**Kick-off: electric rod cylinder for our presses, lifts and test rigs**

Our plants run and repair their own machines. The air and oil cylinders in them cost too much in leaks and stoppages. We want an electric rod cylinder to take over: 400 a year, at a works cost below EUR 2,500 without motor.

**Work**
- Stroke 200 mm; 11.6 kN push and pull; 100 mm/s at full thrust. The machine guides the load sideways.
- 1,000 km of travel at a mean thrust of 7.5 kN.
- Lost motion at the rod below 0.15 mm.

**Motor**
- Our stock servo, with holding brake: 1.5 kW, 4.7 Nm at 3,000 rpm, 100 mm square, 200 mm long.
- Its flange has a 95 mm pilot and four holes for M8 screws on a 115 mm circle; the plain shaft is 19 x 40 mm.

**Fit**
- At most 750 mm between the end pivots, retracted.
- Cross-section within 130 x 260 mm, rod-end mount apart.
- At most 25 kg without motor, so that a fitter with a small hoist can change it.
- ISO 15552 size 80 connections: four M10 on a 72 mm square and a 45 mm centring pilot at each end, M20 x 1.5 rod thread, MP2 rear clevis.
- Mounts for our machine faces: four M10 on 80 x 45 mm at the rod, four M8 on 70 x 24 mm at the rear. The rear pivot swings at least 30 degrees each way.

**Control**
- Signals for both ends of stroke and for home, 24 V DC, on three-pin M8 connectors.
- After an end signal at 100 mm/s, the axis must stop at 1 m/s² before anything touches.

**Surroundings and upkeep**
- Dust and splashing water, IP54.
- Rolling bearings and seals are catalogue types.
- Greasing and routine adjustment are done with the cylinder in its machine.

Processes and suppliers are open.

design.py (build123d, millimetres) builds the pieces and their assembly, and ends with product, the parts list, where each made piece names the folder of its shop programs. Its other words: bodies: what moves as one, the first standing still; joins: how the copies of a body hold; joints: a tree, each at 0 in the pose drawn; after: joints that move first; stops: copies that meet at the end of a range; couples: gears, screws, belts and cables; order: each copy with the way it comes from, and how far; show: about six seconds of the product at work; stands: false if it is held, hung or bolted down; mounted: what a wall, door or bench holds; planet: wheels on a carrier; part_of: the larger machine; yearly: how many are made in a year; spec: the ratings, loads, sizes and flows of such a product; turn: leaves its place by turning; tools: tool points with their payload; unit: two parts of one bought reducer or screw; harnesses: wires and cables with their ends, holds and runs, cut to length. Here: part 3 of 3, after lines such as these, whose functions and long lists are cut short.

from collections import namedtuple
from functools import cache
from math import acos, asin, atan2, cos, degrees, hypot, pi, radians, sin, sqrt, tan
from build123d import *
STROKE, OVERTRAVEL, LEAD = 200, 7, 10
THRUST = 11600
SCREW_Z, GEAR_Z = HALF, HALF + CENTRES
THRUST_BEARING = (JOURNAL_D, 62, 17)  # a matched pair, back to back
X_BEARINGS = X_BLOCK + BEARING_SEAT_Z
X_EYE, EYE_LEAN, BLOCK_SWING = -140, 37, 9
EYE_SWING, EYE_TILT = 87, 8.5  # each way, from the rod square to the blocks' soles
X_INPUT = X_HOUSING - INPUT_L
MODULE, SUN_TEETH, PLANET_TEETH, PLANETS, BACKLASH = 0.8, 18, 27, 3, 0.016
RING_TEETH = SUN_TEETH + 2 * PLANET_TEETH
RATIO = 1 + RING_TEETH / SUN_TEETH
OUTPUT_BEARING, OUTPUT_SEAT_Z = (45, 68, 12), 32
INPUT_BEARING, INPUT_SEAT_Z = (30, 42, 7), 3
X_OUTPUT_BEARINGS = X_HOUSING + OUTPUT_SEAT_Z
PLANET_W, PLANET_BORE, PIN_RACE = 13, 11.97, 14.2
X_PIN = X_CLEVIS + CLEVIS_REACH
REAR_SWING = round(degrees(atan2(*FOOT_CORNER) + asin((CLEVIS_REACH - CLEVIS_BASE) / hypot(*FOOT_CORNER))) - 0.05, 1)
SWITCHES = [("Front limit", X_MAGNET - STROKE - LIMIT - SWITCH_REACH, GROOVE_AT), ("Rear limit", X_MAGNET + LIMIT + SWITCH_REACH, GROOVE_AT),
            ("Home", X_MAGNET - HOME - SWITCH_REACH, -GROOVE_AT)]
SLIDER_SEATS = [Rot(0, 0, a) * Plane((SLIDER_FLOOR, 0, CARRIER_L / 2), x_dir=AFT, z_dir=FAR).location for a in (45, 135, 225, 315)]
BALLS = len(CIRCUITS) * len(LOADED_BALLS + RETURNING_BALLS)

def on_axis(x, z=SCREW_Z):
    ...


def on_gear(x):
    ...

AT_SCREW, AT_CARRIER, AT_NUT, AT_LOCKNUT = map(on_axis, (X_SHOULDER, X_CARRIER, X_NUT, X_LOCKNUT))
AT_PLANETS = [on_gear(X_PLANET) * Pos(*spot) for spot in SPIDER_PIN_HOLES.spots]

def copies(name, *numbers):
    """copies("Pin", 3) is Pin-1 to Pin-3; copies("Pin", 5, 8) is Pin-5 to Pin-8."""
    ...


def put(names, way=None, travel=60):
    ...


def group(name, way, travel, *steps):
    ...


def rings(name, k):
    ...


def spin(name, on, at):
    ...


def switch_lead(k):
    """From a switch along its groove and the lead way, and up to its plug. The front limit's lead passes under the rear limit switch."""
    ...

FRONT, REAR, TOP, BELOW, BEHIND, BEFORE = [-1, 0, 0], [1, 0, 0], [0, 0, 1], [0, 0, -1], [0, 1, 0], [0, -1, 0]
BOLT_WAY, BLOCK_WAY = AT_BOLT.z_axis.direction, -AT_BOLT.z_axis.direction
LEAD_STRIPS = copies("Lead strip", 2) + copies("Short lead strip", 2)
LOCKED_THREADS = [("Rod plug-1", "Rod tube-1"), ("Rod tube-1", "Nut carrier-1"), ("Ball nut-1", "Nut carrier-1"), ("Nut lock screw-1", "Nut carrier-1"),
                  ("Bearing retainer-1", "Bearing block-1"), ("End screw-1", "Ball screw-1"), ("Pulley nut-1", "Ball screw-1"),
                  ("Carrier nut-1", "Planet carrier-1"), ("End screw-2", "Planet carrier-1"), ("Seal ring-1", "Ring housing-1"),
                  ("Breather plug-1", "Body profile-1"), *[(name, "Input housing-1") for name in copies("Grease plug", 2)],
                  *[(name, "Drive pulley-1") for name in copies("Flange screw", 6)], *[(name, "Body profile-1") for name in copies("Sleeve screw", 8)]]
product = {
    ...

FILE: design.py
    "joins": [
        *[[strip, "Body profile-1", "snap"] for strip in copies("Groove strip", 2) + copies("Dark groove strip", 4) + LEAD_STRIPS],
        ["Rod bush-1", "Front cap-1", "press"],
        *[[name, "Front cap-1", "snap"] for name in ("Wiper seal-1", "Buffer-1")],
        ["Buffer-2", "Bearing block-1", "snap"],
        *[[name, "Bearing block-1", "press"] for name in copies("Case dowel", 2)],
        *[[name, "Belt case-1", "press"] for name in copies("Case dowel", 3, 4)],
        ["Rating plate-1", "Ring housing-1", "glue"],
        ["Clamp hole plug-1", "Motor adapter-1", "press"],
        *[[name, "Ball screw-1", "press"] for name in copies("Thrust bearing inner", 2)],
        *[[name, "Nut carrier-1", "press"] for name in ("Grease nipple-1", *copies("Slider", 4))],
        *[[name, "Nut carrier-1", "glue"] for name in copies("Magnet", 4)],
        *[[name, "Planet carrier-1", "press"] for name in copies("Output bearing inner", 2) + copies("Planet pin", 3)],
        *[[f"Needle bearing-{k}", f"Planet-{k}", "press"] for k in (1, 2, 3)],
        *[[name, "Clamp hub-1", "press"] for name in ("Sun-1", "Input bearing inner-1")],
        *[[name, "Rear block-1", "press"] for name in copies("Pivot bush", 2)],
        *[[name, "Body profile-1", "clamp"] for name in copies("Magnetic switch", 3)],  # each by its own undrawn cam screw
        ["Shaft sleeve-1", "Clamp hub-1", "clamp"],  # grips fully once the motor's shaft is in
        ["Screw seal-1", "Bearing retainer-1", "press"],
        ["Output seal-1", "Seal ring-1", "press"],
        ["Input seal-1", "Input housing-1", "press"],
        ["Input bearing outer-1", "Input housing-1", "press"],  # a push fit, which the bearing cap's nose clamps against the shoulder
        ["Pin circlip-1", "Clevis pin-1", "snap"],
        ["Block pin-1", "Front block-1", "press"],
        *[[*pair, "glue"] for pair in LOCKED_THREADS],  # screwed with threadlocker, and undone with a spanner
    ],
    "joints": [
        {"name": "stroke", "type": "slide", "on": "frame", "moves": "rod", "at": [0, 0, SCREW_Z], "axis": FRONT, "range": [-OVERTRAVEL, STROKE + OVERTRAVEL]},
        spin("screw", "frame", on_axis(X_BEARINGS + THRUST_BEARING[2])),
        spin("output", "frame", on_gear(X_OUTPUT_BEARINGS + OUTPUT_BEARING[2])),
        *[spin(f"planet {k}", "output", place * Pos(0, 0, PLANET_W / 2)) for k, place in enumerate(AT_PLANETS, 1)],
        spin("input", "frame", on_gear(X_INPUT + INPUT_SEAT_Z + INPUT_BEARING[2] / 2)),
        {"name": "eye", "type": "ball", "on": "rod", "moves": "front mount", "at": [X_EYE, 0, SCREW_Z], "axis": list(BOLT_WAY),
         "range": {"tilt": [-EYE_TILT, EYE_TILT], "lean": [-EYE_TILT, EYE_TILT], "turn": [90 - BLOCK_SWING + s * EYE_SWING for s in (-1, 1)]},
         "after": {"eye.turn": 90 - BLOCK_SWING}},  # tilts so far with the rod square to the blocks' feet, less as the shank swings between them
        {"name": "rear pivot", "type": "hinge", "on": "frame", "moves": "rear mount", "at": [X_PIN, 0, SCREW_Z], "axis": TOP, "range": [-REAR_SWING, REAR_SWING]},
    ],
    "stops": [
        {"joint": "stroke", "at": -OVERTRAVEL, "between": ["Nut carrier-1", "Buffer-2"]},
        {"joint": "stroke", "at": STROKE + OVERTRAVEL, "between": ["Nut carrier-1", "Buffer-1"]},
        *[{"joint": "rear pivot", "at": s * REAR_SWING, "between": ["Rear block-1", "Rear clevis-1"]} for s in (1, -1)],
    ],
    "couples": [
        {"follows": "screw", "drive": "stroke", "ratio": 360 / LEAD, "between": ["Ball screw-1", "Ball nut-1"], "unit": True},
        {"follows": "output", "drive": "screw", "between": ["Drive pulley-1", "Screw pulley-1"], "belt": "Toothed belt-1"},
        *[{"follows": f"planet {k}", "drive": "output", "ratio": -RING_TEETH / PLANET_TEETH, "between": [f"Planet-{k}", "Ring housing-1"], "planet": True}
          for k in (1, 2, 3)],
        {"follows": "input", "drive": "output", "ratio": RATIO, "between": ["Sun-1", "Planet-1"], "planet": True},
    ],
    "tools": [{"on": "Rod eye-1", "at": [X_EYE, 0, SCREW_Z], "payload_kg": round(THRUST / 9.81)}],  # as thrust along the rod only
    # Sold without motor, so it has no drives: motor, encoder, brake and stop circuit belong to the user's servo drive.
    # The one rail is 24 V DC, 0.1 A a switch, from that drive's inputs through the three M8 plugs (pin 1 plus, 3 minus, 4 signal).
    # The user's leads take angled M8 sockets, which keep clear of the rear pivot's swing.
    "part_of": "press, lift or test rig, whose builder fits the servo motor",
    "stands": False,
    "mounted": ["Rear block-1"],  # the front blocks are bolted to the machine's moving member as well
    "harnesses": [switch_lead(k) for k in range(len(SWITCHES))],
    "order": [
        put("Bearing block-1"), put(rings("Thrust", 1), REAR), put(rings("Thrust", 2), REAR),
        *group("retainer", REAR, 60, put("Bearing retainer-1"), put("Screw seal-1", REAR)),
        put(copies("Case dowel", 2), REAR), put("Buffer-2", FRONT), put("Body O-ring-2", FRONT),

        *group("screw", FRONT, 130,
               put(["Ball screw-1", "Ball nut-1", *copies("Ball return", 4), *copies("Ball", BALLS)]), put("Nut carrier-1", FRONT, 340),
               put(copies("Magnet", 4), FRONT), put(["Grease nipple-1", "Lock pad-3"], BEHIND), put("Nut lock screw-1", BEHIND),
               *[put(f"Slider-{k}", (AT_CARRIER * seat).z_axis.direction) for k, seat in enumerate(SLIDER_SEATS, 1)],
               put("Tip guide-1", FRONT), put("End washer-1", FRONT), put("End screw-1", FRONT), put("Thrust ring-1", REAR, 110)),
        put("Bearing locknut-1", REAR, 70), put("Lock pad-1", TOP), put("Grub screw-1", TOP), put("Lock pad-2", BELOW), put("Grub screw-2", BELOW),
        put("Key-1", TOP), put("Rod tube-1", FRONT, 280),
        put("Body profile-1", FRONT, 420), put("Breather plug-1", BEHIND),
        put(copies("Sleeve screw", 5, 8), REAR, 140),
        *group("cap", FRONT, 110, put("Front cap-1"), put("Rod bush-1", REAR, 80), put("Buffer-1", REAR), put("Body O-ring-1", REAR),
               put("Wiper seal-1", FRONT)),
        put(copies("Sleeve screw", 4), FRONT, 120), put("Belt case-1", REAR), put(copies("Case screw", 4), REAR, 80),
        *group("gearhead", FRONT, 520,
               put("Ring housing-1"),
               *group("carrier", REAR, 80,
                      put("Planet carrier-1"), put(rings("Output", 1), REAR, 90), put(rings("Output", 2), REAR, 90), put("Carrier nut-1", REAR),
                      put(copies("Planet washer", 3), FRONT),
                      *[step for k in (1, 2, 3) for step in group(f"planet {k}", FRONT, 30, put(f"Planet-{k}"), put(f"Needle bearing-{k}", FRONT))],
                      put(copies("Planet washer", 4, 6), FRONT), put(copies("Planet pin", 3), FRONT)),
               *group("seal ring", REAR, 60, put("Seal ring-1"), put("Output seal-1", REAR)), put("Key-2", TOP),
               *group("plate", REAR, 70, put("Drive plate-1"), put("Tension block-1", REAR), put(copies("Tension block screw", 2), REAR)),
               put(copies("Gearhead screw", 4), FRONT, 80),
               *group("input", FRONT, 40,
                      put("Input housing-1"), put(rings("Input", 1), FRONT), put("Bearing cap-1", FRONT), put(copies("Bearing cap screw", 4), FRONT),
                      *group("hub", FRONT, 60, put("Clamp hub-1"), put("Sun-1", REAR)),
                      put("Hub circlip-1", REAR), put("Input seal-1", REAR), put("Grease plug-1", TOP), put("Grease plug-2", BEFORE)),
               put(copies("Input housing screw", 4), FRONT), put("Motor adapter-1", FRONT), put(copies("Adapter screw", 4), FRONT),
               put("Shaft sleeve-1", FRONT), put("Clamp screw-1", TOP, 70), put("Clamp hole plug-1", TOP), put("Rating plate-1", TOP)),
        put(copies("Plate washer", 4), REAR), put(copies("Plate screw", 4), REAR, 70),
        put("Screw pulley-1", REAR), put("Pulley washer-1", REAR), put("Pulley nut-1", REAR),
        *group("pulley", REAR, 60, put("Drive pulley-1"), put("Pulley flange-1", FRONT), put(copies("Flange screw", 3), FRONT)),
        put("End washer-2", REAR), put("End screw-2", REAR), put("Toothed belt-1", REAR), put("Pulley flange-2", REAR),
        put(copies("Flange screw", 4, 6), REAR), put(copies("Tension screw", 2), TOP),
        put(copies("Case dowel", 3, 4), REAR), put("Cover O-ring-1", REAR), put("Belt cover-1", REAR), put(copies("Cover screw", 4), REAR),
        put([*copies("Key port plug", 4), "Belt port plug-1"], REAR),
        put("Rear clevis-1", REAR), put(copies("Clevis screw", 4), REAR, 150),
        *group("rear block", REAR, 60, put("Rear block-1"), put("Pivot bush-1", TOP), put("Pivot bush-2", BELOW)),
        put("Clevis pin-1", TOP, 240), put("Pin circlip-1", BELOW),
        put("Rod plug-1", FRONT), put("Plug lock screw-1", BOLT_WAY), put("Plug lock nut-1", BOLT_WAY), put("Jam nut-1", FRONT),
        put(["Rod eye-1", "Eye ball-1"], FRONT), put("Front block-1", BOLT_WAY), put("Front block-2", BLOCK_WAY),
        put("Pivot bolt-1", BOLT_WAY, 100), put("Pivot nut-1", BLOCK_WAY), put("Block pin-1", BOLT_WAY),
        put("Plug holder-1", BEHIND), put(copies("Holder screw", 2), BEHIND), put(copies("Switch plug", 3), FRONT), put(copies("Panel nut", 3), REAR),
        *[put(name, BEHIND) for name in copies("Magnetic switch", 3)], put(LEAD_STRIPS, BEHIND), put(copies("Groove strip", 2), BEFORE),
        {"put": copies("Dark groove strip", 2), "path": [[0, 0, 15], [0, -80, 0]]}, put(copies("Dark groove strip", 3, 4), BELOW),
    ],
    "show": [
        {"move": {"stroke": STROKE}, "seconds": 2},
        {"move": {"eye.turn": 8, "rear pivot": 25}, "seconds": 1},
        {"move": {"eye.turn": 0, "rear pivot": 0}, "seconds": 1},
        {"move": {"stroke": 0}, "seconds": 2},
    ],
    "spec": {
        "grams": 20000,  # an estimate: the middle of 18 to 22 kg for cylinder, belt stage, gearhead and mounts
        "volts": 24, "ip": 54,
        "work": [{"drive": "input", "by": "motor", "out": "stroke", "travel": STROKE, "newtons": THRUST, "rated": 4700}],
        "loads": [{"on": "Rod eye-1", "newtons": THRUST, "way": way, "at": [X_EYE, 0, SCREW_Z]} for way in (REAR, FRONT)],
        "mates": [["Rod plug-1", "M20x1.5"], ["Motor adapter-1", "PCD 115"], ["Front cap-1", "holes 72"]],
    },
}
